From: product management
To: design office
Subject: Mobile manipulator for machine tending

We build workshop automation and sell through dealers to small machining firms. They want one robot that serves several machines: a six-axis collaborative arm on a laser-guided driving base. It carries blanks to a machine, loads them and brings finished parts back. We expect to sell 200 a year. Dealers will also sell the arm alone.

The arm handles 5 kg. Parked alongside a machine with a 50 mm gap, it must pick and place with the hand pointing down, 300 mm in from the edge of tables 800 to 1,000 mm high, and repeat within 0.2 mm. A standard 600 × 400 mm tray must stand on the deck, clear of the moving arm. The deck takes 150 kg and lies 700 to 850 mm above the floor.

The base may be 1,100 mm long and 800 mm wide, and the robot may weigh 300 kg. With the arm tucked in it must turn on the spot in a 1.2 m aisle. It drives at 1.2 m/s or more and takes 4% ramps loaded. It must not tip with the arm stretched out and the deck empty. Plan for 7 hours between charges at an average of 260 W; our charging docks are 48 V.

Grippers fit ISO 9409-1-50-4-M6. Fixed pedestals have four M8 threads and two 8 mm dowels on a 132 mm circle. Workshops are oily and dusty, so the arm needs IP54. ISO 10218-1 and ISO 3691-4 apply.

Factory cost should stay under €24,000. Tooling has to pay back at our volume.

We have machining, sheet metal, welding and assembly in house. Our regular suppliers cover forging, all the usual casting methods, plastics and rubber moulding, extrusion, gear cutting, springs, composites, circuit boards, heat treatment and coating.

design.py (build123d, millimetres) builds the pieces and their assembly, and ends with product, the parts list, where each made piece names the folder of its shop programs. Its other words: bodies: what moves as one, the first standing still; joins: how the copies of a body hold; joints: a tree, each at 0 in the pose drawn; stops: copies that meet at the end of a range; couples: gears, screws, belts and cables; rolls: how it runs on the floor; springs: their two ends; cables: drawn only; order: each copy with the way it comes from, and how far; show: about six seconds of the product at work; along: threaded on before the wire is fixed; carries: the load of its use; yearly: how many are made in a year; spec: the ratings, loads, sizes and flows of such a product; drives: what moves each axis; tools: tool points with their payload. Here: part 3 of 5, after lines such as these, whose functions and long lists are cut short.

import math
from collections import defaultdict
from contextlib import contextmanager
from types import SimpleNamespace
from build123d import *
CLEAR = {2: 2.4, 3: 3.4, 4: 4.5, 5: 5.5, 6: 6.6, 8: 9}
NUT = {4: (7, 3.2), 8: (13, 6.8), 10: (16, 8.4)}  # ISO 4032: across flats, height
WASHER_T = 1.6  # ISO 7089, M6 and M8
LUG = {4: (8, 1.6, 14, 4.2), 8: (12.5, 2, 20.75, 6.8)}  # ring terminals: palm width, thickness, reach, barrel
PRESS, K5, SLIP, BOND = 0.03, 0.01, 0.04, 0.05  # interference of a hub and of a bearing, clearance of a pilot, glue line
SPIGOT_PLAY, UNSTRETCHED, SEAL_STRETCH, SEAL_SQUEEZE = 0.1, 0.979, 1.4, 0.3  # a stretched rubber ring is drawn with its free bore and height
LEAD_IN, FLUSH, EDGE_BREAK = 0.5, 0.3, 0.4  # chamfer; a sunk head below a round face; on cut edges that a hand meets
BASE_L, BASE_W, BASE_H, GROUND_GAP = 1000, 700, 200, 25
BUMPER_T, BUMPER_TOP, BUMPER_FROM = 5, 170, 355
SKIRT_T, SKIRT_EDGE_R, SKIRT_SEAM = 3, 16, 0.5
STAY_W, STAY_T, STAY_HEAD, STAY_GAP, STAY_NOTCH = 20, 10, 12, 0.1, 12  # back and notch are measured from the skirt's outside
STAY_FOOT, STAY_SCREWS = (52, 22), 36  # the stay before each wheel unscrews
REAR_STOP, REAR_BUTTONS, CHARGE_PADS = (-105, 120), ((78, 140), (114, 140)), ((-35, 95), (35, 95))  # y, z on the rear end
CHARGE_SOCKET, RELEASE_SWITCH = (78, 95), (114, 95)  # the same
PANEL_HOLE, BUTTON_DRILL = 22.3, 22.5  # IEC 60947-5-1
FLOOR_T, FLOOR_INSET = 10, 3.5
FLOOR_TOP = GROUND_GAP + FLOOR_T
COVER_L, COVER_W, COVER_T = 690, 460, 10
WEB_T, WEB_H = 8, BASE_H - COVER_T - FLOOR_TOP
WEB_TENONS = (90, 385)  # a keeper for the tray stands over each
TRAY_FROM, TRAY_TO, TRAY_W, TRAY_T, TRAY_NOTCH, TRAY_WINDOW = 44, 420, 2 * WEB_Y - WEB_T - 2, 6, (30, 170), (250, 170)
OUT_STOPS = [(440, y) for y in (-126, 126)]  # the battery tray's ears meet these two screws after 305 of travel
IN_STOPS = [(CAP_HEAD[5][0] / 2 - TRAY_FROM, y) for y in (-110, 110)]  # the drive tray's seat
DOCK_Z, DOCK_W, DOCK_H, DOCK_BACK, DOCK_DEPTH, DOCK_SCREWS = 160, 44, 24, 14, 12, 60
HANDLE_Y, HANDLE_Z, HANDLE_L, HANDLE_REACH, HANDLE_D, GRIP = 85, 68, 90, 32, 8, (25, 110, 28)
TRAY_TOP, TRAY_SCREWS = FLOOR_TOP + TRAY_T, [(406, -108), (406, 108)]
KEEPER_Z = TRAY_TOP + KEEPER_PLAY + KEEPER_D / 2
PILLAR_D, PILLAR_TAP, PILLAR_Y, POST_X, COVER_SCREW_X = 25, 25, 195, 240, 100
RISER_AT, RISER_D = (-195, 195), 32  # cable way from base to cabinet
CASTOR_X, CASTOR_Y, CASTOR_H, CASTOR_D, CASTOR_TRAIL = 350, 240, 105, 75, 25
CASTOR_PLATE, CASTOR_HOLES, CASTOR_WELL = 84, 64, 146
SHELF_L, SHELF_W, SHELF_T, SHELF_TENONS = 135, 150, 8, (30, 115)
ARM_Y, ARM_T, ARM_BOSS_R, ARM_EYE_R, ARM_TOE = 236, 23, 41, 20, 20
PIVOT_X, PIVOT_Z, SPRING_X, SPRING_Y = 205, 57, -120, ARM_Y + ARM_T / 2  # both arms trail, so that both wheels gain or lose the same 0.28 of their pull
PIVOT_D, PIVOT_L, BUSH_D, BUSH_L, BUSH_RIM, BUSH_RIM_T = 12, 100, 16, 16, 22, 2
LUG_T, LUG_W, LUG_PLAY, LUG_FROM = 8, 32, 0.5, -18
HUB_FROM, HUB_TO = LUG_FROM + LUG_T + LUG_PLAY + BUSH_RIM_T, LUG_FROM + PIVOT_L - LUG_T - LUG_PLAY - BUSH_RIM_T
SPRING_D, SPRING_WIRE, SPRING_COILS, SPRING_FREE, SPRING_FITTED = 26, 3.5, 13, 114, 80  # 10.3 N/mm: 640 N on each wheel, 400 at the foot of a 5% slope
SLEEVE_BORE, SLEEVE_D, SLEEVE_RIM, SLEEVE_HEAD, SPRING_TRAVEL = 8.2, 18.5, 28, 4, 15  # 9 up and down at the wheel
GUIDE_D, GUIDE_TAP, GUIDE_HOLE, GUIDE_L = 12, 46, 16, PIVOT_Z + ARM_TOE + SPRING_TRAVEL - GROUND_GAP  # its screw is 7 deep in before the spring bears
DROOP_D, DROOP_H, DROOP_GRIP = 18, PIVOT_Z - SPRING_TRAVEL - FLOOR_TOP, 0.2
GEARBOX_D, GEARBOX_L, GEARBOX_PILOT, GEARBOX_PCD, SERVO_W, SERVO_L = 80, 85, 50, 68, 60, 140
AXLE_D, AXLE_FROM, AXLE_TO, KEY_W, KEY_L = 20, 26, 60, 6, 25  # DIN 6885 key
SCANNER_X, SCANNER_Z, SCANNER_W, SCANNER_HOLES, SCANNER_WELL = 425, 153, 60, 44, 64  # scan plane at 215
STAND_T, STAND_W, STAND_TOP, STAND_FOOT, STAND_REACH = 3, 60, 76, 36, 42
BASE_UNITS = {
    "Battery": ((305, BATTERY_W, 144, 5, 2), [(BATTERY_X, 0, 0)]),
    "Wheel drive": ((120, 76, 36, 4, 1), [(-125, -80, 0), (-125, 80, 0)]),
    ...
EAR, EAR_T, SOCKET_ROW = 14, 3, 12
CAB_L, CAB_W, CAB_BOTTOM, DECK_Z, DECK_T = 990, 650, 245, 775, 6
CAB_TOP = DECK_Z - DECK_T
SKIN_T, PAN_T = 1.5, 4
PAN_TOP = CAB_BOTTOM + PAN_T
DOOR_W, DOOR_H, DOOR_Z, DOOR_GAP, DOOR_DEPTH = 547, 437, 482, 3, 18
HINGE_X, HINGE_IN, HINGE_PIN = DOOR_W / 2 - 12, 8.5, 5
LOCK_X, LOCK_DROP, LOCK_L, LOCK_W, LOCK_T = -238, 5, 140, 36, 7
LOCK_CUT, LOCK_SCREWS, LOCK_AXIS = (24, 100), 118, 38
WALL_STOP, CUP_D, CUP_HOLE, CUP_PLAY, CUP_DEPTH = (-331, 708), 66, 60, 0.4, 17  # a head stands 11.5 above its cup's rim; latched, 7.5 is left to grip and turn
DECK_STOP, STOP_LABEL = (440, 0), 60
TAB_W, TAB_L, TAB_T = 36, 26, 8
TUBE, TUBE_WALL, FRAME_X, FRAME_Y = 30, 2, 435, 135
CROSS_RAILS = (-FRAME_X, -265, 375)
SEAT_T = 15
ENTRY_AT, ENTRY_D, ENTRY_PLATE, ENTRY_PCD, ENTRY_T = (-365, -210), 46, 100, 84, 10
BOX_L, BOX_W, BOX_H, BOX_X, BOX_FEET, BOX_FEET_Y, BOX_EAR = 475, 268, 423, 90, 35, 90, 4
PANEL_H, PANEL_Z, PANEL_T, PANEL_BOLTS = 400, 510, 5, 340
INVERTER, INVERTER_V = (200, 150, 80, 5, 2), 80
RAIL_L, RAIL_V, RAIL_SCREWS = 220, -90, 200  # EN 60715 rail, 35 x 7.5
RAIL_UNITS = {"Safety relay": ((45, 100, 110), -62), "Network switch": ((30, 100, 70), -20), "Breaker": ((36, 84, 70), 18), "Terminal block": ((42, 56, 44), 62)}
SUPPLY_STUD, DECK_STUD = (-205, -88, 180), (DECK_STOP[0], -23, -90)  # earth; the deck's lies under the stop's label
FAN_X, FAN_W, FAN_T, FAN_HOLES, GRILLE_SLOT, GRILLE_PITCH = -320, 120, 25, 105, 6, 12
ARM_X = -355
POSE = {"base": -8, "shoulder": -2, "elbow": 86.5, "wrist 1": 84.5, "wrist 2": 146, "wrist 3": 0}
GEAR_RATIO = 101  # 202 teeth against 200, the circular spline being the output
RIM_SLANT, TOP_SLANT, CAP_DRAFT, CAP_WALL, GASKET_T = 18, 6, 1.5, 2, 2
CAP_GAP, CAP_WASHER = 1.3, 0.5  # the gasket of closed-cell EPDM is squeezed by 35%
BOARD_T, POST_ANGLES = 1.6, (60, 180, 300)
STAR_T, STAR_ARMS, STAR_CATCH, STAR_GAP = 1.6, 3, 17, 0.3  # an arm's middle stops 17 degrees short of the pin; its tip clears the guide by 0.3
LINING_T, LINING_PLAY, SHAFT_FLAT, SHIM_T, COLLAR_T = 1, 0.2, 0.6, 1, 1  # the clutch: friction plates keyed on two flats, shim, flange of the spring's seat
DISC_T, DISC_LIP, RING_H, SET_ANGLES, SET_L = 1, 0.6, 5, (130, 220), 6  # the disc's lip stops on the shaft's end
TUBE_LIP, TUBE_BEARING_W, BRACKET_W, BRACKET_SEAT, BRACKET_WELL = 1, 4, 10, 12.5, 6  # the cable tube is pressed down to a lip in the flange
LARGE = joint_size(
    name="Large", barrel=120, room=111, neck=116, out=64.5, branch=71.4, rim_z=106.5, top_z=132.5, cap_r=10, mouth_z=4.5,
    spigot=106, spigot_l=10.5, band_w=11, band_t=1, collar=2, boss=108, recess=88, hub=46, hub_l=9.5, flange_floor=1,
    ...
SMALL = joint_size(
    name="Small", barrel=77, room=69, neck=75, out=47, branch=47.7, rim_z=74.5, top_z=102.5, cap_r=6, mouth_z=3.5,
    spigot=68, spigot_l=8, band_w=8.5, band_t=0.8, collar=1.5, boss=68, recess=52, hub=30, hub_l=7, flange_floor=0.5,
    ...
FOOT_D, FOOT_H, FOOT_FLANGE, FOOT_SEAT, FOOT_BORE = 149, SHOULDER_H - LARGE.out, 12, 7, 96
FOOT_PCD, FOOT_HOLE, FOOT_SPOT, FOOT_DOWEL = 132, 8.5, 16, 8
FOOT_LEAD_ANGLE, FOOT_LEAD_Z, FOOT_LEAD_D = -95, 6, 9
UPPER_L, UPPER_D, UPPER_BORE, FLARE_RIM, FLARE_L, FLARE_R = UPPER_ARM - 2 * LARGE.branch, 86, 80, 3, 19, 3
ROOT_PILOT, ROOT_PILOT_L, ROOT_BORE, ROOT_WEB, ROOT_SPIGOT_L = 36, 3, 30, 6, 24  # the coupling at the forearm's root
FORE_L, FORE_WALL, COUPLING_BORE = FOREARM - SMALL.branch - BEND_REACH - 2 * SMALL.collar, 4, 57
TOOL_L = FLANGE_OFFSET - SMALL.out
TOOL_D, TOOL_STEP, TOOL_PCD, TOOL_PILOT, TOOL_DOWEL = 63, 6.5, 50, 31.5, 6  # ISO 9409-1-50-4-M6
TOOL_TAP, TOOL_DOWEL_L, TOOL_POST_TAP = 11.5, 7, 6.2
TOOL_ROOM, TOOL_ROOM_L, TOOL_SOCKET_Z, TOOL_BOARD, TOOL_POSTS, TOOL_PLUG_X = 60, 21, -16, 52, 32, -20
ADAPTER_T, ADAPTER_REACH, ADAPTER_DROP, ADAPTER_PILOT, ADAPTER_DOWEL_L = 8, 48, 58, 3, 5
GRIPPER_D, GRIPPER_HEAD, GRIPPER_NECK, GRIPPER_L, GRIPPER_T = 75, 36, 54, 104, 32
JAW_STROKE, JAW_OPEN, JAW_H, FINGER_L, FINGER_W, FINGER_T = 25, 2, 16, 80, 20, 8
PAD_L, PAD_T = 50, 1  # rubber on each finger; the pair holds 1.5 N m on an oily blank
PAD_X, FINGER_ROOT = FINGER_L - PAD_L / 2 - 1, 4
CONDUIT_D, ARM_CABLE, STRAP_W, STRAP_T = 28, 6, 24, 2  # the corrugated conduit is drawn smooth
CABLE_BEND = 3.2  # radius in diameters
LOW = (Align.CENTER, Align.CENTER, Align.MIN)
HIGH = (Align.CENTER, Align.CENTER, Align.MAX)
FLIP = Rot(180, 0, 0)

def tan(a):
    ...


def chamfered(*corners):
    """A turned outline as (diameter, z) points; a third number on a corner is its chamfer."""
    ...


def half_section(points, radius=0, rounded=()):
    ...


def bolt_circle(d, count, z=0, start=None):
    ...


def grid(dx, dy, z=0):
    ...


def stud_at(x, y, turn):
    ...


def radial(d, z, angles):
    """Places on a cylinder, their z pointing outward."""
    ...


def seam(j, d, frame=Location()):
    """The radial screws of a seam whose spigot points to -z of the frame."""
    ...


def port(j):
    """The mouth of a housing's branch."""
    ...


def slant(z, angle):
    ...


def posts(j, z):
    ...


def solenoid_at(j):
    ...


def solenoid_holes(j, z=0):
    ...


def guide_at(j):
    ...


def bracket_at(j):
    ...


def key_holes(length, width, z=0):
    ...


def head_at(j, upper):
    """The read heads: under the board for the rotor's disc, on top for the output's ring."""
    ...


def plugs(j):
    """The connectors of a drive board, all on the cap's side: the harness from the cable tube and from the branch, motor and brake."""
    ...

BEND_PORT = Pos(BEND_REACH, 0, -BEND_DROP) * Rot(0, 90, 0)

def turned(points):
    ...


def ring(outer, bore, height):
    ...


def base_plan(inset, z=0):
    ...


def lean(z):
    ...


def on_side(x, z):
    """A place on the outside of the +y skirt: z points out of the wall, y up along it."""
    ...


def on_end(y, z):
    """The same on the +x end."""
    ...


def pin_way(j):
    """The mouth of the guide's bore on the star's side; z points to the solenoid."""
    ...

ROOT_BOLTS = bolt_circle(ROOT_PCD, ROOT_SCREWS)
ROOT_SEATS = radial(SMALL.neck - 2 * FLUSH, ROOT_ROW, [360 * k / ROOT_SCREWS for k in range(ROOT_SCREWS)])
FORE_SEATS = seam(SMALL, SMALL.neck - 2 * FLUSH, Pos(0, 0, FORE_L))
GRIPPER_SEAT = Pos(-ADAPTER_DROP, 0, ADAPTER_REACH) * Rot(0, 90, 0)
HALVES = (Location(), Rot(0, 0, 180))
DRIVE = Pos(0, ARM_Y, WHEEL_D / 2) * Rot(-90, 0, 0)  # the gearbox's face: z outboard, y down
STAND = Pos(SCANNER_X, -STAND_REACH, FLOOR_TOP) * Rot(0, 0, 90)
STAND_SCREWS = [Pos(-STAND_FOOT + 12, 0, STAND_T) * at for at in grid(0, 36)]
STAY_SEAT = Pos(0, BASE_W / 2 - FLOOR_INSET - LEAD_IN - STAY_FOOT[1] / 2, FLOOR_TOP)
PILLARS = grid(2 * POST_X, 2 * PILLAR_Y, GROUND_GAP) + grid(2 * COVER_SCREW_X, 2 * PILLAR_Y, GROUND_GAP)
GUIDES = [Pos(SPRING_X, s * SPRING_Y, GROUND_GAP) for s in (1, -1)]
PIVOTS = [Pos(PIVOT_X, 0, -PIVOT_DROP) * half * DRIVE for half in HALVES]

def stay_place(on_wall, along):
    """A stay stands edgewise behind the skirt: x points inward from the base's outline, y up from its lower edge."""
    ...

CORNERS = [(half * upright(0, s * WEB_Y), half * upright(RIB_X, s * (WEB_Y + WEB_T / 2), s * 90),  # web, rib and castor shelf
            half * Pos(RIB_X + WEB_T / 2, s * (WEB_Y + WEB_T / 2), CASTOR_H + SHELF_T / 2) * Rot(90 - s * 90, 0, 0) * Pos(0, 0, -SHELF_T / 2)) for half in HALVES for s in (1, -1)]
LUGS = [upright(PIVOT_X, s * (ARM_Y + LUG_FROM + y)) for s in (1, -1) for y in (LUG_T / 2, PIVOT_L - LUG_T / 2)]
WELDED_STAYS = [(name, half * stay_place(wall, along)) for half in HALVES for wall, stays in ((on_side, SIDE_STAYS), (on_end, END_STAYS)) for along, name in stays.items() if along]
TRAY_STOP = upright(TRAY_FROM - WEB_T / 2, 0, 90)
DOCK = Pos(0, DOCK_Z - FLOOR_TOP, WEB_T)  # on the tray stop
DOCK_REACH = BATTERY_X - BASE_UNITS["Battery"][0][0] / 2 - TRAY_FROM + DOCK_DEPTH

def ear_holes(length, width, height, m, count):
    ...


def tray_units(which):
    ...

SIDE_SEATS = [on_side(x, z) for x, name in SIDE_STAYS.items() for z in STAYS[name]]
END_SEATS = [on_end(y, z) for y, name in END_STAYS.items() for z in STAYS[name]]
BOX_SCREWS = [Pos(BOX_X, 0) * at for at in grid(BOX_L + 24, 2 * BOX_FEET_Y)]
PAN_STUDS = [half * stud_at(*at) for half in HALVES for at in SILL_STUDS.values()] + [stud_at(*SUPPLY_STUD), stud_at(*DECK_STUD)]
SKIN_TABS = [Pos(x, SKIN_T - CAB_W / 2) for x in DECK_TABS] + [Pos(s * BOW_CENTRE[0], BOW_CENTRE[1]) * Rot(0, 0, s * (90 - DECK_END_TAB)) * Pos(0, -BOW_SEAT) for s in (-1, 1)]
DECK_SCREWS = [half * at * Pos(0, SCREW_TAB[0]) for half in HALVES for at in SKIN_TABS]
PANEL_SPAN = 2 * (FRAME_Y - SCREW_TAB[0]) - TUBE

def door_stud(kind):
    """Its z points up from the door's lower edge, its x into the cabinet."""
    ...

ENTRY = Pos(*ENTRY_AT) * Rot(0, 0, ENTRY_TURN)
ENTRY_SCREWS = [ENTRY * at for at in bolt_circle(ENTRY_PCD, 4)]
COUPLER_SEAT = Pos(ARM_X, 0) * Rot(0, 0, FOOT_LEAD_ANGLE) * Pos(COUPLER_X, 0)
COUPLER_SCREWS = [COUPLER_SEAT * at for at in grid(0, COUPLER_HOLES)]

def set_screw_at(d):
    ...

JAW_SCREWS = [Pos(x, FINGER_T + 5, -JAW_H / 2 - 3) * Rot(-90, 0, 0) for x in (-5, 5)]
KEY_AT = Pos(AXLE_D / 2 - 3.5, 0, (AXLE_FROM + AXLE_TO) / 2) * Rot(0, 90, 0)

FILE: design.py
def make_castor_plate():
    with BuildPart() as plate:
        with BuildSketch():
            RectangleRounded(CASTOR_PLATE, CASTOR_PLATE, 8)
        extrude(amount=-8)
        Cylinder(33, 16, align=HIGH)
        with Locations((0, 0, -16)):
            Cylinder(10.05, 12, align=LOW, mode=Mode.SUBTRACT)
        with Locations(*grid(CASTOR_HOLES, CASTOR_HOLES)):
            Hole(4)
    return plate.part


CASTOR_AXLE = Pos(-CASTOR_TRAIL, 0, CASTOR_D / 2 - CASTOR_H) * Rot(-90, 0, 0)


def make_castor_swivel():
    with BuildPart() as swivel:
        revolve(half_section([(0, -4.1), (20, -4.1), (20, -16.1), (66, -16.1), (66, -25), (0, -25)]), Axis.Z)
        with BuildSketch(Plane.XZ):
            Polygon((-28, -24), (-CASTOR_TRAIL - 14, -82), (-CASTOR_TRAIL + 12, -82), (28, -24), align=None)
        extrude(amount=10, both=True)
        with Locations(CASTOR_AXLE):
            Hole(6.05)
    return swivel.part


def make_castor_wheels():
    half = [(0, 31), (CASTOR_D, 31, 2), (CASTOR_D, 11, 2), (24, 11), (24, 10.1), (12, 10.1)]
    return turned(chamfered(*half, *[(d, -z, *c) for d, z, *c in reversed(half)]))


def make_case(length, width, height, m, count):
    """A sheet-metal or plastic case with a screw ear at each end."""
    with BuildPart() as case:
        Box(length, width, height, align=LOW)
        fillet(case.edges().filter_by(Axis.X).group_by(Axis.Z)[-1], 3)
        Box(length + 2 * EAR, width, EAR_T, align=LOW)
        with Locations(*ear_holes(length, width, height, m, count)):
            Hole(CLEAR[m] / 2)
    return case.part


def make_cased_unit(length, width, height, m, count):
    with BuildPart() as unit:
        add(make_case(length, width, height, m, count))
        with Locations(*grid(length - 2 * SOCKET_ROW, 0, height)):  # a sunk row of sockets at each end
            Box(SOCKET_ROW, width - 8, 4, mode=Mode.SUBTRACT)
    return unit.part


def make_battery():
    """Two bow handles on its front; a grip, and the plug that finds the socket on the tray stop, in its back."""
    size = BASE_UNITS["Battery"][0]
    with BuildPart() as handle:
        with BuildLine(Plane.XZ) as bow:
            FilletPolyline((0, -HANDLE_L / 2), (HANDLE_REACH, -HANDLE_L / 2), (HANDLE_REACH, HANDLE_L / 2), (0, HANDLE_L / 2), radius=12)
        with BuildSketch(Plane(bow.line @ 0, z_dir=bow.line % 0)):
            Circle(HANDLE_D / 2)
        sweep()
    with BuildPart() as battery:
        add(make_case(*size))
        with Locations((size[0] / 2, 0, HANDLE_Z)), Locations(*grid(0, 2 * HANDLE_Y)):
            add(handle.part)
        for z, room in ((HANDLE_Z, GRIP), (DOCK_Z - TRAY_TOP, (DOCK_DEPTH, DOCK_W + SPIGOT_PLAY, DOCK_H + SPIGOT_PLAY))):
            with Locations((-size[0] / 2, 0, z)):
                Box(*room, align=(Align.MIN, Align.CENTER, Align.CENTER), mode=Mode.SUBTRACT)
    return battery.part


def make_battery_socket():
    """Its flange lies on z = 0; its nose floats by 2 each way"""
    with BuildPart() as socket:
        with BuildSketch(Plane.XY.offset(-DOCK_BACK)):
            RectangleRounded(DOCK_W, DOCK_H, 4)
        extrude(amount=DOCK_BACK + DOCK_REACH)
        chamfer(socket.edges().group_by(Axis.Z)[-1], 3)
        with BuildSketch():
            RectangleRounded(DOCK_SCREWS + 12, DOCK_H + 6, 4)
        extrude(amount=EAR_T)
        with Locations(*grid(DOCK_SCREWS, 0)):
            Hole(CLEAR[4] / 2)
    return socket.part


def make_scanner():
    with BuildPart() as scanner:
        with BuildSketch():
            RectangleRounded(SCANNER_W, SCANNER_W, 6)
        extrude(amount=42)
        revolve(half_section(chamfered((0, 42), (SCANNER_W - 2, 42), (SCANNER_W - 2, 50), (SCANNER_W - 10, 52), (SCANNER_W - 2, 80), (SCANNER_W - 2, 85, 2), (0, 85))), Axis.Z)
        with Locations(*grid(SCANNER_HOLES, 0)):
            Cylinder(2, 9, align=LOW, mode=Mode.SUBTRACT)
    return scanner.part


def make_stop_body():
    """The collar seats on z = 0; the threaded body lies below."""
    return turned(chamfered((0, -16), (22, -16), (22, 0), (36, 0), (36, 9, 1), (18.3, 9), (18.3, 0), (0, 0)))


def make_stop_contacts():
    """Two blocks on a carrier that latches onto the body from behind the panel."""
    with BuildPart() as contacts:
        with Locations((0, 0, -16)):
            Box(24, 38, 4, align=HIGH)
            with Locations(*grid(10.4, 0)):
                Box(10, 38, 30, align=HIGH)
    return contacts.part


def make_stop_head():
    return turned(chamfered((0, 4), (18, 4), (18, 13), (36, 13), (37, 19), (40, 20), (40, 29, 2), (0, 30)))


def make_panel_nut(d):
    with BuildPart() as nut:
        Cylinder(d / 2 + 3.5, 5, align=LOW)
        with PolarLocations(d / 2 + 4, 6):
            Cylinder(1.8, 5, align=LOW, mode=Mode.SUBTRACT)
        Hole(d / 2)
    return nut.part


def make_stop_cup():
    return turned([(PANEL_HOLE, -CUP_DEPTH - 2), (CUP_HOLE - 4, -CUP_DEPTH - 2), (CUP_HOLE, -10), (CUP_HOLE, 0), (CUP_D, 0), (CUP_D - 1, 1.5), (CUP_HOLE - 6, 1.5), (CUP_HOLE - 9, -CUP_DEPTH), (PANEL_HOLE, -CUP_DEPTH)])

def make_push_button():
    return turned(chamfered((0, -32), (18, -32), (18, -16), (22, -16), (22, 0), (27, 0), (27, 2.5, 1), (18, 2.5), (18, 1.5), (0, 1.5)))


def make_charge_socket():
    """Its two contacts lie at the foot of narrow holes, out of a finger's reach."""
    with BuildPart() as socket:
        revolve(half_section(chamfered((0, -32), (18, -32), (18, -16), (22, -16), (22, 0), (28, 0), (28, 3, 1), (17, 3, LEAD_IN), (17, -6), (0, -6))), Axis.Z)
        with Locations((0, 8.5, -6)):  # key
            Box(3, 3, 8, align=LOW)
        with Locations(*grid(8, 0, -6)):
            Hole(2, 8)
    return socket.part


def make_release_switch():
    """Drawn with its key out, and its barrel fixed"""
    with BuildPart() as switch:
        add(make_push_button())
        Box(2, 9, 12, mode=Mode.SUBTRACT)
    return switch.part


def make_charge_pad():
    return turned(chamfered((0, -18), (8, -18, 0.8), (8, 0), (36, 0), (36, 5, 1), (0, 5)))


def make_bumper(start, top):
    """A rubber-faced switch mat that follows the end of the skirt."""
    with BuildPart() as bumper:
        loft([base_plan(-BUMPER_T, GROUND_GAP).face(), base_plan(lean(top) - BUMPER_T, top).face()], ruled=True)
        loft([base_plan(lean(0), 0).face(), base_plan(lean(BASE_H), BASE_H).face()], ruled=True, mode=Mode.SUBTRACT)
        split(bisect_by=Plane.YZ.offset(start), keep=Keep.TOP)
        with Locations(*END_SEATS):
            Hole(6, 8)
    return bumper.part


def make_grommet(d, t):
    return turned([(d - 6, -1.5), (d + 6, -1.5), (d + 6, 0), (d, 0), (d, t), (d + 6, t), (d + 6, t + 1.5), (d - 6, t + 1.5)])


def make_lead_bush():
    return turned(chamfered((ARM_CABLE, -8), (FOOT_LEAD_D + SEAL_SQUEEZE, -8), (FOOT_LEAD_D + SEAL_SQUEEZE, 0), (11.5, 0), (11.5, 6), (9, 14), (ARM_CABLE, 14)))


def make_lock_body():
    with BuildPart() as lock:
        with BuildSketch():
            RectangleRounded(LOCK_W, LOCK_L, LOCK_W / 2 - 2)
        extrude(amount=LOCK_T)
        fillet(lock.edges().group_by(Axis.Z)[-1], 4)
        with BuildSketch():
            RectangleRounded(*LOCK_CUT, 2)
        extrude(amount=-DOOR_DEPTH - SKIN_T + 0.1)
        with Locations((0, LOCK_AXIS)):
            Hole(6.05)
        with Locations(*grid(0, LOCK_SCREWS)):
            Cylinder(2, 5.5, align=LOW, mode=Mode.SUBTRACT)
    return lock.part


def make_lock_handle():
    """It turns about the origin; the key cylinder is in its free end."""
    with BuildPart() as handle:
        with BuildSketch(Plane.XY.offset(LOCK_T + 0.1)):
            with Locations((0, -43)):
                SlotOverall(110, 22, rotation=90)
        extrude(amount=5)
        fillet(handle.edges().group_by(Axis.Z)[-1], 2)
        with Locations((0, -80, LOCK_T + 3.6)):
            add(ring(17, 14, 2), mode=Mode.SUBTRACT)
            Box(2, 9, 2, align=LOW, mode=Mode.SUBTRACT)
        with Locations((0, 0, LOCK_T + 1)):
            Cylinder(6, LOCK_T + 1 + DOOR_DEPTH + SKIN_T, align=HIGH)
        with Locations((0, 0, -DOOR_DEPTH - SKIN_T - 2.8)):
            Box(7, 7, 4, align=LOW)
            Cylinder(2.5, 10, align=LOW, mode=Mode.SUBTRACT)
    return handle.part


def make_lock_cam():
    with BuildPart() as cam:
        with BuildSketch():
            with Locations((-11, 0)):
                RectangleRounded(42, 18, 6)
            Rectangle(7.1, 7.1, mode=Mode.SUBTRACT)
        extrude(amount=-3)
        chamfer(cam.faces().sort_by(Axis.Z)[-1].outer_wire().edges(), 1.2)  # rides up onto the jamb
    return cam.part


def make_fan():
    """The side with the struts lies on z = 0; a finger guard covers the other."""
    with BuildPart() as fan:
        with BuildSketch():
            RectangleRounded(FAN_W, FAN_W, 6)
        extrude(amount=4)
        Cylinder(FAN_W / 2 - 0.5, FAN_T, align=LOW)
        Hole(FAN_W / 2 - 2.2)
        Box(FAN_W - 3, 5, 3, align=LOW)
        Box(5, FAN_W - 3, 3, align=LOW)
        with Locations((0, 0, FAN_T)):
            for d in range(FAN_W - 1, 20, -16):
                add(ring(d, d - 4, 1.5))
            Box(FAN_W - 3, 3, 1.5, align=LOW)
            Box(3, FAN_W - 3, 1.5, align=LOW)
        Cylinder(21, 3, align=LOW)
        Cylinder(4, 16, align=LOW)
        with Locations(*grid(FAN_HOLES, FAN_HOLES)):
            Hole(2.15)
    return fan.part


def make_fan_rotor():
    with BuildPart() as rotor:
        revolve(half_section([(8.1, 4), (42, 4), (42, FAN_T - 1), (0, FAN_T - 1), (0, 16.1), (8.1, 16.1)]), Axis.Z)
        with Locations(*[at * Rot(40, 0, 0) for at in bolt_circle(73, 7, 14)]):
            Box(38, 22, 1.2)
    return rotor.part


def make_control_box():
    with BuildPart() as box:
        with Locations((0, 0, BOX_FEET)):
            Box(BOX_L, BOX_W, BOX_H - BOX_FEET, align=LOW)
        fillet(box.edges().filter_by(Axis.Y), 12)
        with BuildSketch(Plane.XZ.offset(BOX_W / 2)):  # seam of its door
            with Locations((0, (BOX_H + BOX_FEET) / 2)):
                RectangleRounded(BOX_L - 30, BOX_H - BOX_FEET - 30, 10)
                RectangleRounded(BOX_L - 36, BOX_H - BOX_FEET - 36, 7, mode=Mode.SUBTRACT)
        extrude(amount=-3, mode=Mode.SUBTRACT)
        with Locations(*grid(0, 2 * BOX_FEET_Y)):
            Box(BOX_L - 40, 30, BOX_FEET, align=LOW)
            Box(BOX_L + 44, 30, BOX_EAR, align=LOW)
        with Locations(*grid(BOX_L + 24, 2 * BOX_FEET_Y)):
            Hole(CLEAR[6] / 2)
    return box.part


def make_din_rail():
    with BuildPart() as rail:
        with BuildSketch(Plane.YZ):
            Polygon((0, 0), (13.5, 0), (13.5, 6.5), (17.5, 6.5), (17.5, 7.5), (12.5, 7.5), (12.5, 1), (0, 1), align=None)
            mirror(about=Plane.YZ)
        extrude(amount=RAIL_L / 2, both=True)
        with Locations(*grid(RAIL_SCREWS, 0)):
            Hole(CLEAR[4] / 2)
    return rail.part


def make_rail_unit(width, height, depth):
    """A module whose sprung foot grips the rail's two lips; terminals on its two shoulders."""
    with BuildPart() as unit:
        with BuildSketch(Plane.YZ):
            Polygon((0, 7.5), (17.5, 7.5), (17.5, 6.5), (16.7, 6.5), (16.7, 4), (height / 2, 4), (height / 2, 0.7 * depth), (height / 2 - 14, 0.7 * depth), (height / 2 - 14, depth), (0, depth), align=None)
            mirror(about=Plane.YZ)
        extrude(amount=width / 2, both=True)
    return unit.part


# ================================================================ where each copy goes, in the order of assembly
PLACES, BODIES = defaultdict(list), defaultdict(list, chassis=[])
JOINS, JOINTS, STOPS, COUPLES, DRIVES, SPRINGS, WHEELS, CABLES, STEPS = [], [], [], [], [], [], [], [], [[]]
UP, DOWN, AHEAD, ACROSS = (0, 0, 1), (0, 0, -1), (1, 0, 0), (0, 1, 0)


def point(frame, x=0, y=0, z=0):
    return [round(v, 4) for v in (frame * Pos(x, y, z)).position]


def way(frame, direction=UP):
    return [round(v, 7) for v in ((frame * Pos(*direction)).position - frame.position).normalized()]


def place(piece, body, at):
    PLACES[piece].append(at)
    BODIES[body].append(f"{piece}-{len(PLACES[piece])}")
    return BODIES[body][-1]


def step(names, frame, travel, direction=UP):
    STEPS[-1].append({"put": names, "from": way(frame, direction), "travel": travel})


def put(piece, body, at, travel=40, direction=UP, **joins):
    """Places one copy, which comes from a direction in its own frame; each keyword is a kind of join and its partners."""
    name = place(piece, body, at)
    step([name], at, travel, direction)
    JOINS.extend([name, other, kind] for kind, others in joins.items() for other in others)
    return name


def then(*moves):
    """The last step's way out goes on by further straight moves."""
    last = STEPS[-1][-1]
    last["path"] = [list(Vector(last.pop("from")) * last.pop("travel")), *map(list, moves)]


def put_all(piece, body, places, travel=40, frame=Location()):
    """Screws and the like: those that come from one direction go in one step."""
    sets = defaultdict(list)
    for at in places:
        sets[tuple(round(v, 4) for v in way(frame * at))].append(frame * at)
    for same in sets.values():
        step([place(piece, body, at) for at in same], same[0], travel)


def wrap(piece, body, at):
    STEPS[-1].append({"put": [place(piece, body, at)], "in_place": "wound" if "strap" in piece else "opened"})
    return BODIES[body][-1]


@contextmanager
def group(name, frame, travel, direction=UP):
    STEPS.append([])
    yield
    steps = STEPS.pop()
    STEPS[-1].append({"group": name, "steps": steps})
    step(["@" + name], frame, travel, direction)


def joint(name, on, moves, frame, axis=UP, kind="hinge", **words):
    JOINTS.append({"name": name, "type": kind, "on": on, "moves": moves, "at": point(frame), "axis": way(frame, axis), **words})


def fit_stop(name, at, panel):
    body, head = place("Stop body", "chassis", at), place("Stop head", name, at)
    step([body, head], at, 60)
    put("Panel nut", "chassis", at * Pos(0, 0, -panel) * FLIP, 20)
    put("Stop contacts", "chassis", at, 20, DOWN)
    joint(name, "chassis", name, at, DOWN, "slide", range=[0, 4], holds_by=[body, head])  # it latches, and is twisted to let go


def fit_sunk_stop(name, at, wall):
    put("Stop cup", "chassis", at)
    put("Cup nut", "chassis", at * Pos(0, 0, -wall) * FLIP)
    fit_stop(name, at * Pos(0, 0, -CUP_DEPTH), 2)


def fit_stud(body, sheet, at, thickness, eye="Earth lug"):
    put("Deck stud" if thickness > PAN_T else "Stud", body, at, 20, DOWN, press=[sheet])  # clinched
    put(eye, body, at * Pos(0, 0, thickness), 15)
    put("Lock nut M4", body, at * Pos(0, 0, thickness + LUG[4][1]), 15)


def build_chassis():
    floor = put("Chassis floor", "chassis", Pos(0, 0, GROUND_GAP))
    for k, (web_at, rib_at, shelf_at) in enumerate(CORNERS, 1):
        with group(f"corner {k}", Location(), 20):
            web = put("Chassis web", "chassis", web_at)
            with group(f"shelf {k}", rib_at, 20, AHEAD):
                rib = put("Chassis rib", "chassis", rib_at)
                shelf = put("Castor shelf", "chassis", shelf_at, 20, AHEAD, weld=[rib])
            for x in WEB_TENONS:
                put("Tray keeper", "chassis", web_at * Pos(x, KEEPER_Z - FLOOR_TOP, WEB_T / 2) * Rot(180 * (k - 1), 0, 0) * Pos(0, 0, -WEB_T / 2), 20, weld=[web])
        JOINS.extend([*pair, "weld"] for pair in ((rib, web), (shelf, web), (web, floor), (rib, floor)))
    for piece, at in [("Tray stop", TRAY_STOP), *[("Pivot lug", at) for at in LUGS], *WELDED_STAYS]:
        put(piece, "chassis", at, 20, ACROSS, weld=[floor])
    for piece, places in (("Pillar", PILLARS), ("Guide post", GUIDES)):
        for at in places:
            put(piece, "chassis", at, weld=[floor])


def build_castor(name, at):
    plate, swivel, wheels = place("Castor plate", "chassis", at), place("Castor swivel", name, at), place("Castor wheels", name + " wheels", at * CASTOR_AXLE)
    step([plate, swivel, wheels], at, 110, DOWN)
    put_all("Cap screw M8x16", "chassis", grid(CASTOR_HOLES, CASTOR_HOLES, SHELF_T), 100, at)
    joint(name, "chassis", name, at)
    joint(name + " wheels", name, name + " wheels", at * CASTOR_AXLE)
    WHEELS.append([name + " wheels", wheels])


def build_drive(k, side):
    half, pivot, guide, body, spins = HALVES[k], PIVOTS[k], GUIDES[k], side + " swing arm", side + " wheel"
    at, seat = half * DRIVE, guide * Pos(0, 0, GUIDE_L - SPRING_TRAVEL)
    droop = put("Droop stop", "chassis", guide * Pos(0, 0, FLOOR_T), GUIDE_L, press=[f"Guide post-{k + 1}"])
    with group(side + " drive", half, 42):
        arm = put("Swing arm", body, Pos(0, guide.position.Y - SPRING_Y) * DRIVE)
        hub = put("Pivot hub", body, pivot, press=[arm])
        for end in (Pos(0, 0, HUB_TO), Pos(0, 0, HUB_FROM) * FLIP):
            put("Pivot bush", body, pivot * end, press=[hub])
        motor = [place("Gear motor", body, at), place("Gear motor shaft", spins, at)]
        step(motor, at, 70, DOWN)
        put_all("Cap screw M6x35", body, bolt_circle(GEARBOX_PCD, 4, ARM_T), frame=at)
        put("Key", spins, at * KEY_AT, 15)
        wheel = put("Drive wheel", spins, at, 50)
        put("Hub washer", spins, at * Pos(0, 0, AXLE_TO + 1))
        put("Cap screw M6x16", spins, at * Pos(0, 0, AXLE_TO + 4))
    then(point(half, y=BASE_W / 2))
    put("Pivot screw", "chassis", pivot * Pos(0, 0, LUG_FROM), PIVOT_L + 20)
    put("Lock nut M10", "chassis", pivot * Pos(0, 0, LUG_FROM) * FLIP, 20)
    spring = put("Wheel spring", "chassis", seat)
    sleeve = put("Spring sleeve", "chassis", seat * Pos(0, 0, SPRING_FITTED), 70)
    put("Hex screw M8x110", "chassis", seat * Pos(0, 0, SPRING_FITTED + SLEEVE_HEAD), 120)  # it draws the sleeve down onto the post; slackened, all three lift off sideways
    with group(side + " stay", half, 40):
        foot = put("Stay foot", "chassis", half * STAY_SEAT)
        put("Centre stay", "chassis", half * stay_place(on_side, 0), 20, ACROSS, weld=[foot])
    put_all("Cap screw M5x16", "chassis", grid(STAY_SCREWS, 0, STAY_T), frame=half * STAY_SEAT)
    swing = round(math.degrees(math.atan2(SPRING_TRAVEL - SLIP, PIVOT_X - SPRING_X + DROOP_D / 2)), 2)
    joint(side + " suspension", "chassis", body, Pos(pivot.position), ACROSS, range=[-swing, swing])  # the wheel drops where the floor falls away between the castors
    joint(spins, body, spins, Pos(at.position), ACROSS)
    STOPS.extend({"joint": side + " suspension", "at": angle, "between": [arm, stop]} for angle, stop in ((swing, sleeve), (-swing, droop)))
    SPRINGS.append({"copy": spring, "from": [body, point(seat)], "to": ["chassis", point(seat, z=SPRING_FITTED)]})
    DRIVES.append({"joint": spins, "by": motor, "rated": 19, "peak": 57, "speed": 1003, "brake": True})  # 1.27 N m x 16 x 0.94; 1.4 m/s
    WHEELS.append([spins, wheel])


def unit_at(name, k=0):
    x, y, turn = BASE_UNITS[name][1][k]
    return Pos(x, y, TRAY_TOP) * Rot(0, 0, turn)


def on_rear(y, z):
    return HALVES[1] * on_end(y, z)


REAR_PANEL, CUP_PANEL = SKIRT_T + 0.2, SKIRT_T + 0.9  # the curved wall, as a small and a large flat nut meet it
PAD_LUG = Pos(0, 0, -REAR_PANEL - 2 - NUT[8][1]) * Rot(0, 0, 90) * FLIP


def fit_rear_panel():
    panel = REAR_PANEL
    fit_sunk_stop("base stop", on_rear(*REAR_STOP), CUP_PANEL)  # its head lies behind the face of the contact strip
    for piece, at in [*[("Push button", at) for at in REAR_BUTTONS], ("Charge socket", CHARGE_SOCKET), ("Release switch", RELEASE_SWITCH)]:
        put(piece, "chassis", on_rear(*at))
        put("Panel nut", "chassis", on_rear(*at) * Pos(0, 0, -panel) * FLIP, 32)
    for at in CHARGE_PADS:
        put("Charge pad", "chassis", on_rear(*at))
        put("Pad washer", "chassis", on_rear(*at) * Pos(0, 0, -panel) * FLIP, 18)
        put("Nut M8", "chassis", on_rear(*at) * Pos(0, 0, -panel - 2) * FLIP, 18)
        put("Charge lug", "chassis", on_rear(*at) * PAD_LUG, 18)
        put("Thin nut M8", "chassis", on_rear(*at) * PAD_LUG * Pos(0, 0, LUG[8][1]), 18)


def build_base():
    """Trays and end skirts go in from the ends, drives from the sides. With the front skirt and scanner off, the battery draws out and unplugs itself."""
    build_chassis()
    for k, at in enumerate(grid(2 * CASTOR_X, 2 * CASTOR_Y, CASTOR_H), 1):
        build_castor(f"castor {k}", at)
    put("Battery socket", "chassis", TRAY_STOP * DOCK)
    put_all("Cap screw M4x10", "chassis", grid(DOCK_SCREWS, 0, EAR_T), frame=TRAY_STOP * DOCK)
    put_all("Cap screw M5x8", "chassis", [Pos(*at, FLOOR_TOP) for at in IN_STOPS])
    for k, side in enumerate(("left", "right")):
        build_drive(k, side)
    for which, tray, half in zip(("front", "rear"), ("Battery", "Drive"), HALVES):
        with group(which + " tray", half, BASE_L / 2, AHEAD):
            put(tray + " tray", "chassis", half * Pos(0, 0, FLOOR_TOP))
            for name in tray_units(tray):
                size, places = BASE_UNITS[name]
                for k in range(len(places)):
                    put(name, "chassis", unit_at(name, k), 70)
                    put_all(f"Button screw M{size[3]}x8", "chassis", ear_holes(*size), 170, unit_at(name, k))
        put_all("Cap screw M6x16", "chassis", [Pos(*at, TRAY_TOP) for at in TRAY_SCREWS], 170, half)
        if tray == "Battery":
            put_all("Cap screw M5x8", "chassis", [Pos(*at, FLOOR_TOP) for at in OUT_STOPS])
        with group(which + " scanner", half, 120, AHEAD):
            at = half * Pos(SCANNER_X, 0, SCANNER_Z)
            put("Scanner stand", "chassis", half * STAND)
            put("Scanner", "chassis", at)
            put_all("Cap screw M4x10", "chassis", grid(SCANNER_HOLES, 0, STAND_T), frame=at * FLIP)
        put_all("Cap screw M5x12", "chassis", STAND_SCREWS, 170, half * STAND)
        with group(which + " skirt", half, CAB_BOTTOM - BASE_H - 2):
            skirt = put(which.title() + " skirt", "chassis", half)
            put(which.title() + " bumper", "chassis", half, 160, AHEAD, glue=[skirt])
            if which == "rear":
                fit_rear_panel()
        then(point(half, 200))
        put("Side skirt", "chassis", half, 130, ACROSS)
        put_all("Button screw M5x12", "chassis", END_SEATS + SIDE_SEATS, frame=half)
    put("Base cover", "chassis", Pos(0, 0, BASE_H - COVER_T))
    put_all("Sunk screw M8x25", "chassis", grid(2 * COVER_SCREW_X, 2 * PILLAR_Y, BASE_H))
    put("Cover grommet", "chassis", Pos(*RISER_AT, BASE_H - COVER_T))
    put_all("Post", "chassis", grid(2 * POST_X, 2 * PILLAR_Y, BASE_H))


WALL = Pos(0, -CAB_W / 2, 0) * Rot(90, 0, 0)  # the outside of the -y wall: y up, z outward
DOOR = WALL * Pos(0, DOOR_Z)
EYES = {"earth": "Earth lug", "check": "Rope eye"}
FAN_SEAT = Pos(FAN_X, 0, PAN_TOP)
PANEL = Pos(TUBE / 2 - FRAME_X, 0, PANEL_Z) * Rot(0, 0, 90) * Rot(90, 0, 0)


def build_cabinet_shell():
    pan = put("Cabinet pan", "chassis", Pos(0, 0, CAB_BOTTOM))
    uprights, rails = {}, []
    for y in (-FRAME_Y, FRAME_Y):
        for x in (-FRAME_X, FRAME_X):
            uprights[x, y] = put("Frame upright", "chassis", Pos(x, y, PAN_TOP), weld=[pan])
        ends = [uprights[-FRAME_X, y], uprights[FRAME_X, y]]
        put("Frame rail", "chassis", Pos(TUBE / 2 - FRAME_X, y, PAN_TOP + TUBE / 2) * Rot(0, 90, 0), 40, ACROSS, weld=[pan, *ends])
        rails.append(put("Frame rail", "chassis", Pos(TUBE / 2 - FRAME_X, y, CAB_TOP - TUBE / 2) * Rot(0, 90, 0), 40, (-1, 0, 0), weld=ends))
    cross = [put("Frame cross rail", "chassis", Pos(x, FRAME_Y - TUBE / 2, CAB_TOP - TUBE / 2) * Rot(90, 0, 0), 40, ACROSS,
                 weld=[uprights[x, y] for y in (-FRAME_Y, FRAME_Y)] if x == -FRAME_X else rails) for x in CROSS_RAILS]
    put("Arm seat", "chassis", Pos(ARM_X, 0, CAB_TOP - SEAT_T), weld=rails + cross[:2])
    for s in (-1, 1):
        for at in grid(0, PANEL_BOLTS, -TAB_T):
            put("Screw tab", "chassis", PANEL * Pos(s * (FRAME_Y - TUBE / 2), 0) * at * Rot(0, 0, s * 90), 20, ACROSS, weld=[uprights[-FRAME_X, s * FRAME_Y]])
    skins = []
    for k, half in enumerate(HALVES, 1):
        inside = half * Pos(0, SKIN_T - CAB_W / 2)
        with group(f"wall {k}", half, 350, (0, -1, 0)):
            skins.append(put("Cabinet skin", "chassis", half))
            for at in SKIN_TABS:
                put("Screw tab", "chassis", half * at * Pos(0, 0, CAB_TOP - TAB_T), 20, ACROSS, weld=skins[-1:])
            for z in (DOOR_Z + DOOR_H / 2 + DOOR_GAP, DOOR_Z - DOOR_H / 2 - DOOR_GAP - TAB_T):
                put("Hinge tab", "chassis", inside * Pos(HINGE_X, 0, z), 20, ACROSS, weld=skins[-1:])
            put("Door jamb", "chassis", half * DOOR * Pos(-DOOR_W / 2 - DOOR_GAP - SKIN_T, 0, -SKIN_T) * FLIP, 20, weld=skins[-1:])
    JOINS.extend([[skins[0], pan, "weld"], [skins[1], pan, "weld"], [*skins, "weld"]])  # TIG, stitched; the end seams are ground flush
    for at, eye in zip(PAN_STUDS, [*EYES.values()] * 2 + [EYES["earth"]] * 2):
        fit_stud("chassis", pan, at * Pos(0, 0, CAB_BOTTOM), PAN_T, eye)
    for at in BOX_SCREWS:
        put("Clinch nut M6", "chassis", at * Pos(0, 0, CAB_BOTTOM) * FLIP, 10, press=[pan])


def build_door(name, at):
    lock, handle = at * Pos(LOCK_X, -LOCK_DROP), name + " handle"
    spindle = lock * Pos(0, LOCK_AXIS)
    hinges = [at * Pos(HINGE_X, s * (DOOR_H / 2 + DOOR_GAP), -HINGE_IN) * Rot(s * 90, 0, 0) for s in (-1, 1)]
    put_all("Hinge washer", "chassis", hinges, 10)
    with group(name, at, 60):
        door = put("Door", name, at)
        for kind, eye in EYES.items():
            fit_stud(name, door, at * door_stud(kind), SKIN_T, eye)
        parts = [place("Lock body", name, lock), place("Lock handle", handle, spindle)]
        step(parts, at, 40)
        put_all("Button screw M4x6", name, grid(0, LOCK_SCREWS, SKIN_T), frame=lock * FLIP)
    for hinge in hinges:
        put("Hinge screw", "chassis", hinge, 20)
        then(Vector(way(at, DOWN)) * 70, (0, 0, DECK_Z))
    cam = spindle * Pos(0, 0, -DOOR_DEPTH - SKIN_T)
    put("Lock cam", handle, cam, 10, DOWN)
    put("Button screw M5x8", handle, cam * Pos(0, 0, -3) * FLIP, 15)
    joint(name, "chassis", name, hinges[0], range=[0, 120], after={handle: 90})  # its check rope comes taut some degrees before it meets the skin
    joint(handle, name, handle, spindle, range=[0, 90], holds_by=parts)  # the handle swings out of its catch before it turns


def build_cabinet():
    with group("cabinet", Location(), 60):
        build_cabinet_shell()
    put_all("Washer M8", "chassis", grid(2 * POST_X, 2 * PILLAR_Y, PAN_TOP))
    put_all("Cap screw M8x80", "chassis", grid(2 * POST_X, 2 * PILLAR_Y, PAN_TOP + WASHER_T), 100)
    put("Pan grommet", "chassis", Pos(*RISER_AT, CAB_BOTTOM))
    step([place("Fan", "chassis", FAN_SEAT), place("Fan rotor", "fan", FAN_SEAT)], FAN_SEAT, 40)
    then((-FAN_X, 0, 0), (0, 0, DECK_Z))
    put_all("Button screw M4x8", "chassis", grid(FAN_HOLES, FAN_HOLES, 4), frame=FAN_SEAT)
    then((-FAN_X, 0, 0), (0, 0, DECK_Z))
    joint("fan", "chassis", "fan", FAN_SEAT)
    with group("electrics", PANEL, 300):
        put("Electrical panel", "chassis", PANEL)
        face = PANEL * Pos(0, 0, PANEL_T)
        put("Inverter", "chassis", face * Pos(0, INVERTER_V))
        put_all("Button screw M5x8", "chassis", ear_holes(*INVERTER), 100, face * Pos(0, INVERTER_V))
        rail = put("Mounting rail", "chassis", face * Pos(0, RAIL_V))
        put_all("Button screw M4x6", "chassis", grid(RAIL_SCREWS, 0, 1), frame=face * Pos(0, RAIL_V))
        for name, (size, u) in RAIL_UNITS.items():
            put(name, "chassis", face * Pos(u, RAIL_V), snap=[rail])
    then((0, 0, -15), (0, -CAB_W, 0))
    put_all("Button screw M5x12", "chassis", grid(PANEL_SPAN, PANEL_BOLTS, PANEL_T), 300, PANEL)
    then((0, -CAB_W, 0))
    put("Control box", "chassis", Pos(BOX_X, 0, PAN_TOP), TUBE + 1)
    then((-BOX_X, 0, 0), (0, -CAB_W, 0))
    put_all("Washer M6", "chassis", BOX_SCREWS, 20, Pos(0, 0, PAN_TOP + BOX_EAR))
    put_all("Cap screw M6x16", "chassis", BOX_SCREWS, 20, Pos(0, 0, PAN_TOP + BOX_EAR + WASHER_T))
    for side, half in zip(("right", "left"), HALVES):
        fit_sunk_stop(side + " stop", half * WALL * Pos(*WALL_STOP), SKIN_T)
        build_door(side + " door", half * DOOR)
    with group("deck", Location(), 80):
        deck = put("Deck", "chassis", Pos(0, 0, CAB_TOP))
        for at in (Pos(0, 0, CAB_TOP - ENTRY_T), Pos(0, 0, CAB_TOP) * FLIP):
            put("Entry clamp", "chassis", ENTRY * at, 20, ACROSS)
        put_all("Sunk screw M4x16", "chassis", ENTRY_SCREWS, frame=Pos(0, 0, DECK_Z))
        fit_stud("chassis", deck, stud_at(*DECK_STUD) * Pos(0, 0, DECK_Z) * FLIP, DECK_T)
        put("Stop label", "chassis", Pos(*DECK_STOP, DECK_Z))
        fit_stop("deck stop", Pos(*DECK_STOP, DECK_Z + 1), DECK_T + 1)
        for at in grid(FOOT_PCD, 0):
            put("Foot dowel", "chassis", Pos(ARM_X, 0, CAB_TOP) * at, press=[deck])  # m6 in H7, drawn at its nominal size
    put_all("Sunk screw M5x12", "chassis", DECK_SCREWS, frame=Pos(0, 0, DECK_Z))


# The arm's chain of frames. Each joint's frame lies at its output seam, with z toward its cap.
FOOT = Pos(ARM_X, 0, DECK_Z)
FOOT_PORT = FOOT * Pos(0, 0, FOOT_H)
J1 = FOOT_PORT * Rot(0, 0, 90 + POSE["base"])
J2 = J1 * port(LARGE) * Rot(0, 0, 180 + POSE["shoulder"])
UPPER = J2 * port(LARGE)
J3 = UPPER * Pos(0, 0, UPPER_L) * FLIP * port(LARGE).inverse()
BEND = J3 * Rot(0, 0, 180 + POSE["elbow"])
FORE = BEND * BEND_PORT * Pos(0, 0, SMALL.collar)
J4 = FORE * Pos(0, 0, FORE_L + SMALL.collar) * Rot(0, 180, 0) * port(SMALL).inverse()
J5 = J4 * Rot(0, 0, POSE["wrist 1"]) * port(SMALL).inverse()
J6 = J5 * Rot(0, 0, POSE["wrist 2"]) * port(SMALL).inverse()
TOOL = J6 * Rot(0, 0, POSE["wrist 3"])
TOOL_FACE = TOOL * Pos(0, 0, 2 + BOARD_T - TOOL_ROOM_L)
ADAPTER = TOOL * Pos(0, 0, -TOOL_L) * FLIP
GRIPPER = ADAPTER * GRIPPER_SEAT

# axis: size, frame and link of the housing, frame and link of the output, 1 if the output is the moving side
AXES = {
    "base": (LARGE, J1, "shoulder link", FOOT_PORT, "chassis", -1),
    "shoulder": (LARGE, J2, "upper arm", J1 * port(LARGE), "shoulder link", -1),
    "elbow": (LARGE, J3, "upper arm", BEND, "forearm", 1),
    "wrist 1": (SMALL, J4, "forearm", J5 * port(SMALL), "wrist 1 link", 1),
    "wrist 2": (SMALL, J5, "wrist 1 link", J6 * port(SMALL), "wrist 2 link", 1),
    "wrist 3": (SMALL, J6, "wrist 2 link", TOOL, "tool link", 1),
}
STRAPS = [  # piece, link, place, tube diameter
    ("Upper arm strap", "upper arm", UPPER * Pos(0, 0, 36) * Rot(0, 0, -97), UPPER_D),
    ("Upper arm strap", "upper arm", UPPER * Pos(0, 0, 202) * Rot(0, 0, -97), UPPER_D),
    ("Forearm strap", "forearm", FORE * Pos(0, 0, 52) * Rot(0, 0, 42), SMALL.neck),
    ("Forearm strap", "forearm", FORE * Pos(0, 0, FORE_L - 14) * Rot(0, 0, 58), SMALL.neck),
    ("Wrist strap", "tool link", TOOL * Pos(0, 0, -5) * Rot(0, 0, -125), SMALL.neck),
]

def build_joint(axis):
    j, at, link, out, output, sense = AXES[axis]
    size, rotor = j.name + " ", axis + " rotor"

    def high(z):
        return at * Pos(0, 0, z)

    housing = put(size + "housing", link, at)
    stator = put(size + "stator", link, high(j.stack_z), 80, DOWN, glue=[housing])
    put(size + "bearing spring", link, high(j.web_z + j.bearing_w), 80, DOWN)
    with group(rotor, at, 100, DOWN):
        shaft = put(size + "rotor shaft", rotor, at)
        magnets = put(size + "rotor", rotor, high(j.stack_z), 60, glue=[shaft])
        rear = [place(size + "bearing inner ring", rotor, high(j.web_z)), place(size + "bearing outer ring", link, high(j.web_z))]
        step(rear, at, 30)
    with group(axis + " seal", at, 60, DOWN):
        plate = put(size + "seal plate", link, at)
        put(size + "shaft seal", link, high(j.gear_top + BOND), 15, DOWN, press=[plate])
    JOINS.append([plate, housing, "glue"])  # retaining compound, which also seals its rim
    gear = [place(size + "wave generator", rotor, at), place(size + "flexspline", link, at), place(size + "gear ring", link, at), place(size + "circular spline", output, out)]
    step(gear, at, 50, DOWN)
    put_all(f"Cap screw M{j.screw}x{j.ring_l}", link, [p * FLIP for p in bolt_circle(j.ring_pcd, j.ring_screws, j.ring_z)], 50, at)
    front = [place(size + "bearing inner ring", rotor, at), place(size + "bearing outer ring", output, out)]
    step(front, at, 20, DOWN)
    JOINS.append([rear[1], housing, "glue"])  # retaining compound, which sets under the wave spring's preload
    JOINS.extend([name, shaft, "press"] for name in (rear[0], front[0], gear[0]))
    with group(axis + " output", at, 120, DOWN):
        flange = put(size + "output flange", output, out)
        tube = put(size + "cable tube", output, out, press=[flange])  # wet with retaining compound, which keeps it from galling
        put(size + "seal ring", output, out * Pos(0, 0, j.collar), 120)
    put_all(f"Cap screw M{j.screw}x{j.out_l}", output, [p * FLIP for p in bolt_circle(j.out_pcd, j.out_screws, j.flange_floor, 0)], frame=out)
    put(size + "brake collar", rotor, at, glue=[shaft])
    put(size + "brake spring", rotor, high(j.spring_z))
    clutch = [put(size + "friction plate", rotor, high(j.star_z - LINING_T)), put(size + "brake star", axis + " star", high(j.star_z))]
    put(size + "friction plate", rotor, high(j.star_z + STAR_T))
    put(size + "brake shim", rotor, high(j.clip_z - SHIM_T))
    put(size + "circlip", rotor, high(j.clip_z), snap=[shaft])  # the slip torque is tried here, and the shim changed until it is right
    seat, guide, leg = at * solenoid_at(j), at * guide_at(j), at * bracket_at(j)
    pin = guide * pin_way(j)
    with group(axis + " latch", at, 60):
        put(size + "brake guide", link, guide)
        brake = [place(size + "brake solenoid", link, seat), place(size + "brake pin", axis + " brake", pin)]
        step(brake, pin, 20)
    put_all(f"Cap screw M{j.guide_screw}x{j.guide_screw_l}", link, key_holes(j.guide_l, j.guide_w, j.guide_h), 60, guide)
    put_all("Cap screw M2x6", link, solenoid_holes(j, 1), frame=seat)
    put(size + "encoder disc", rotor, high(j.disc_z), press=[shaft])
    with group(axis + " steady", at, 60):
        bracket = put(size + "tube bracket", link, leg)
        steady = [place(size + "tube bearing inner ring", output, high(j.steady_z)), place(size + "tube bearing outer ring", link, high(j.steady_z))]
        step(steady, at, 30, DOWN)
    JOINS.extend([[steady[1], bracket, "press"], [steady[0], tube, "glue"]])  # a weak retaining compound takes the play out, and yields to a puller
    put_all("Cap screw M3x20", link, key_holes(j.bracket_d, BRACKET_W, BRACKET_SEAT), 60, leg)
    put_all(size + "standoff", link, posts(j, j.web_top), frame=at)
    with group(axis + " board", at, 50):
        board = put(size + "drive board", link, high(j.board_z))
        put("Optical read head", link, at * head_at(j, False), solder=[board])
        put("Magnetic read head", link, at * head_at(j, True), solder=[board])
        for piece, socket in zip([size + "bus connector"] * 2 + [size + "motor connector", "Brake connector"], plugs(j).values()):
            put(piece, link, at * socket, solder=[board])
    put_all(size + "standoff", link, posts(j, j.board_z + BOARD_T), frame=at)
    put(size + "encoder ring", output, high(j.magnet_z))
    put_all("Set screw M3x6", output, set_screw_at(j.tube_journal - BOND + 2 * SET_L), 10, high(j.magnet_z))

    joint(axis, *(link, output)[::sense], at, range=[-360 - POSE[axis], 360 - POSE[axis]])  # the control box's safety limits are set to each job's dress and surroundings
    joint(rotor, link, rotor, at)
    joint(axis + " star", rotor, axis + " star", at, holds_by=clutch)
    joint(axis + " brake", link, axis + " brake", pin, DOWN, "slide", range=[0, j.stroke], holds_by=brake)  # current holds the pin in, its spring holds it out
    COUPLES.append({"follows": rotor, "drive": axis, "ratio": sense * GEAR_RATIO, "between": [gear[0], gear[3] if sense > 0 else gear[1]], "unit": True})
    rated, peak = (67, 150) if j is LARGE else (7.8, 28)  # the gears' limits; the motors need 2 and 0.4 N m for the peak
    DRIVES.append({"joint": axis, "by": [stator, magnets], "rated": rated, "peak": peak, "speed": 180, "brake": True})


def close_cap(axis):
    """The cap goes on once the joint's harnesses are drawn in and plugged."""
    j, at, link, *_ = AXES[axis]
    put(j.name + " cap gasket", link, at * slant(j.rim_z, RIM_SLANT).location, 60)
    put(j.name + " cap", link, at, 60)
    put_all("Sealing washer", link, posts(j, j.post_top + CAP_WALL), frame=at)
    put_all("Button screw M3x6", link, posts(j, j.post_top + CAP_WALL + CAP_WASHER), frame=at)


def close_seam(j, link, frame):
    put_all(f"Sunk screw M{j.screw}x{j.seam_l}", link, seam(j, j.neck - 2 * j.band_t), 16, frame)
    wrap(j.name + " seam band", link, frame * Pos(0, 0, -j.band_w))


def add_joint(axis, frame, direction=UP):
    with group(axis + " joint", frame, 30, direction):
        build_joint(axis)


def build_tool():
    link = "tool link"
    with group("tool flange", TOOL, 30, DOWN):
        flange = put("Tool flange", link, TOOL)
        put("Tool dowel", link, TOOL * Pos(TOOL_PCD / 2, 0, -TOOL_L - 4), 20, DOWN, press=[flange])  # m6 in H7, drawn at its nominal size
        put_all("Tool standoff", link, grid(0, TOOL_POSTS, -TOOL_ROOM_L), frame=TOOL)
        with group("tool board", TOOL, 40):
            board = put("Tool board", link, TOOL_FACE * Pos(0, 0, -BOARD_T))
            put("Small bus connector", link, TOOL_FACE, solder=[board])
            put("Tool connector", link, TOOL_FACE * Pos(TOOL_PLUG_X, 0), solder=[board])
        put_all("Button screw M3x8", link, grid(0, TOOL_POSTS), frame=TOOL_FACE)
        put_all("Tool socket", link, radial(SMALL.neck, TOOL_SOCKET_Z, [180]), frame=TOOL)
    close_seam(SMALL, link, TOOL)
    put("Adapter", link, ADAPTER)
    put_all("Cap screw M6x16", link, bolt_circle(TOOL_PCD, 4, ADAPTER_T), frame=ADAPTER)
    with group("gripper", GRIPPER, 20, DOWN):
        jaws = {name: GRIPPER * half * Pos(0, JAW_OPEN, -GRIPPER_L) for name, half in zip(("left finger", "right finger"), HALVES)}
        parts = [place("Gripper", link, GRIPPER), *[place("Gripper jaw", name, at) for name, at in jaws.items()]]
        step(parts, GRIPPER, 20)
        put("Tool dowel", link, GRIPPER * Pos(-TOOL_PCD / 2, 0, 1 - TOOL_DOWEL_L), 20, press=parts[:1])
        for (name, at), jaw in zip(jaws.items(), parts[1:]):
            face = at * Plane((0, 0, -FINGER_ROOT), x_dir=DOWN, z_dir=ACROSS).location
            with group(name, face, 20, AHEAD):
                finger = put("Finger", name, face)
                put("Finger pad", name, face * Pos(PAD_X, 0), 10, DOWN, glue=[finger])
            put_all("Button screw M4x12", name, JAW_SCREWS, frame=at)
            joint(name, link, name, at, ACROSS, "slide", range=[PAD_T - JAW_OPEN, JAW_STROKE - JAW_OPEN])
            DRIVES.append({"joint": name, "by": [parts[0], jaw], "rated": 130, "peak": 130, "speed": 75, "brake": True})  # one self-locking drive moves both jaws
    put_all("Cap screw M6x16", link, bolt_circle(TOOL_PCD, 4, ADAPTER_T), 18, GRIPPER)


def build_arm():
    put("Foot", "chassis", FOOT)
    put("Lead bush", "chassis", FOOT * radial(FOOT_D, FOOT_LEAD_Z, [FOOT_LEAD_ANGLE])[0], 15, press=["Foot-1"])
    put_all("Cap screw M8x25", "chassis", bolt_circle(FOOT_PCD, 4, FOOT_SEAT), frame=FOOT)
    put("Foot coupler", "chassis", Pos(0, 0, DECK_Z) * COUPLER_SEAT)
    put_all("Button screw M3x8", "chassis", COUPLER_SCREWS, frame=Pos(0, 0, DECK_Z + EAR_T))
    with group("arm", FOOT, 40):
        build_joint("base")
        add_joint("shoulder", J2)
        close_seam(LARGE, "shoulder link", J1 * port(LARGE))
        put("Upper arm tube", "upper arm", UPPER)
        close_seam(LARGE, "upper arm", UPPER)
        add_joint("elbow", UPPER)
        close_seam(LARGE, "upper arm", J3 * port(LARGE))
        with group("forearm", BEND, 30, DOWN):
            put("Elbow bend", "forearm", BEND)
            put("Elbow coupling", "forearm", BEND * BEND_PORT)
            put_all("Cap screw M4x16", "forearm", ROOT_BOLTS, frame=BEND * BEND_PORT * Pos(0, 0, ROOT_WEB))
            put("Forearm tube", "forearm", FORE)
            put_all("Sunk screw M4x10", "forearm", ROOT_SEATS, 14, FORE)
            put("Forearm coupling", "forearm", FORE * Pos(0, 0, FORE_L))
            put_all("Sunk screw M3x10", "forearm", FORE_SEATS, 14, FORE)
        close_seam(LARGE, "forearm", BEND)
        add_joint("wrist 1", FORE)
        close_seam(SMALL, "forearm", J4 * port(SMALL))
        add_joint("wrist 2", J4, DOWN)
        close_seam(SMALL, "wrist 1 link", J5 * port(SMALL))
        add_joint("wrist 3", J5, DOWN)
        close_seam(SMALL, "wrist 2 link", J6 * port(SMALL))
        build_tool()
    close_seam(LARGE, "chassis", FOOT_PORT)
    for axis in AXES:
        close_cap(axis)
    for (piece, link, at, d), tube in zip(STRAPS, ["Upper arm tube-1"] * 2 + ["Forearm tube-1"] * 2 + ["Tool flange-1"]):
        JOINS.append([wrap(piece, link, at), tube, "tie"])


build_base()
build_cabinet()
build_arm()


# ================================================================ cables
WORLD = Location()
RED, DARK, SIGNAL, ORANGE, BLUE, EARTH = "red plastic", "black plastic", "grey plastic", "orange plastic", "blue plastic", "#9bbf30 plastic"


def on(body, frame, *spots):
    return [(body, Vector(point(frame, *spot))) for spot in spots]


def station(body, at, heading):
    return [body, point(WORLD, *at), way(WORLD, heading)]


def bent(d, corners):
    """The points of a cable that runs straight from corner to corner and rounds each."""
    legs = [(b - a).normalized() for (_, a), (_, b) in zip(corners, corners[1:])]
    through = [station(*corners[0], legs[0])]
    for (body, at), before, after in zip(corners[1:], legs, legs[1:]):
        turn = before.get_angle(after)
        reach, count = CABLE_BEND * d * tan(turn / 2), math.ceil(turn / 31)
        arc = Edge.make_tangent_arc(at - before * reach, before, at + after * reach)
        through += [station(body, arc @ (k / count), arc % (k / count)) for k in range(count + 1)]
    return through + [station(*corners[-1], legs[-1])]


def cable(d, finish, corners):
    CABLES.append({"d": d, "finish": finish, "through": bent(d, corners)})


def wire(d, finish, *spots, frame=WORLD):
    cable(d, finish, on("chassis", frame, *spots))


def hop(a, level, b, *via):
    """From a to a level, along it by way of some places, and on to b."""
    return [a, *[(x, y, level) for x, y, *_ in (a, *via, b)], b]


def lug_end(at, sheet=0, m=4, beyond=0):
    """Where the wire leaves a ring terminal that lies on a sheet."""
    *_, reach, barrel = LUG[m]
    return point(at, reach + beyond, 0, sheet + barrel / 2 + 0.1)


def drop(to, *spots):
    """Along some places, on at their last level, and down to a socket."""
    return [*spots, (*to[:2], spots[-1][2]), to]


def sockets(name, k=0):
    """Gives a unit's sockets by their row, -1 or 1, and their place along it."""
    length, _, height, *_ = BASE_UNITS[name][0]
    return lambda row, offset: point(unit_at(name, k), row * (length / 2 - SOCKET_ROW), offset, height - 2)


def battery(y, z):
    """Out of the back of the battery's socket, and over the motors."""
    return [point(TRAY_STOP * DOCK, y, z, -back) for back in (DOCK_BACK, 2 * TRAY_FROM)]


fuse, block, converter, pilot, safety = map(sockets, ("Fuse holder", "Distribution block", "Converter", "Navigation controller", "Safety controller"))
charger, first_cut, second_cut = (sockets("Contactor", k) for k in range(3))
right_drive, left_drive = (sockets("Wheel drive", k) for k in range(2))
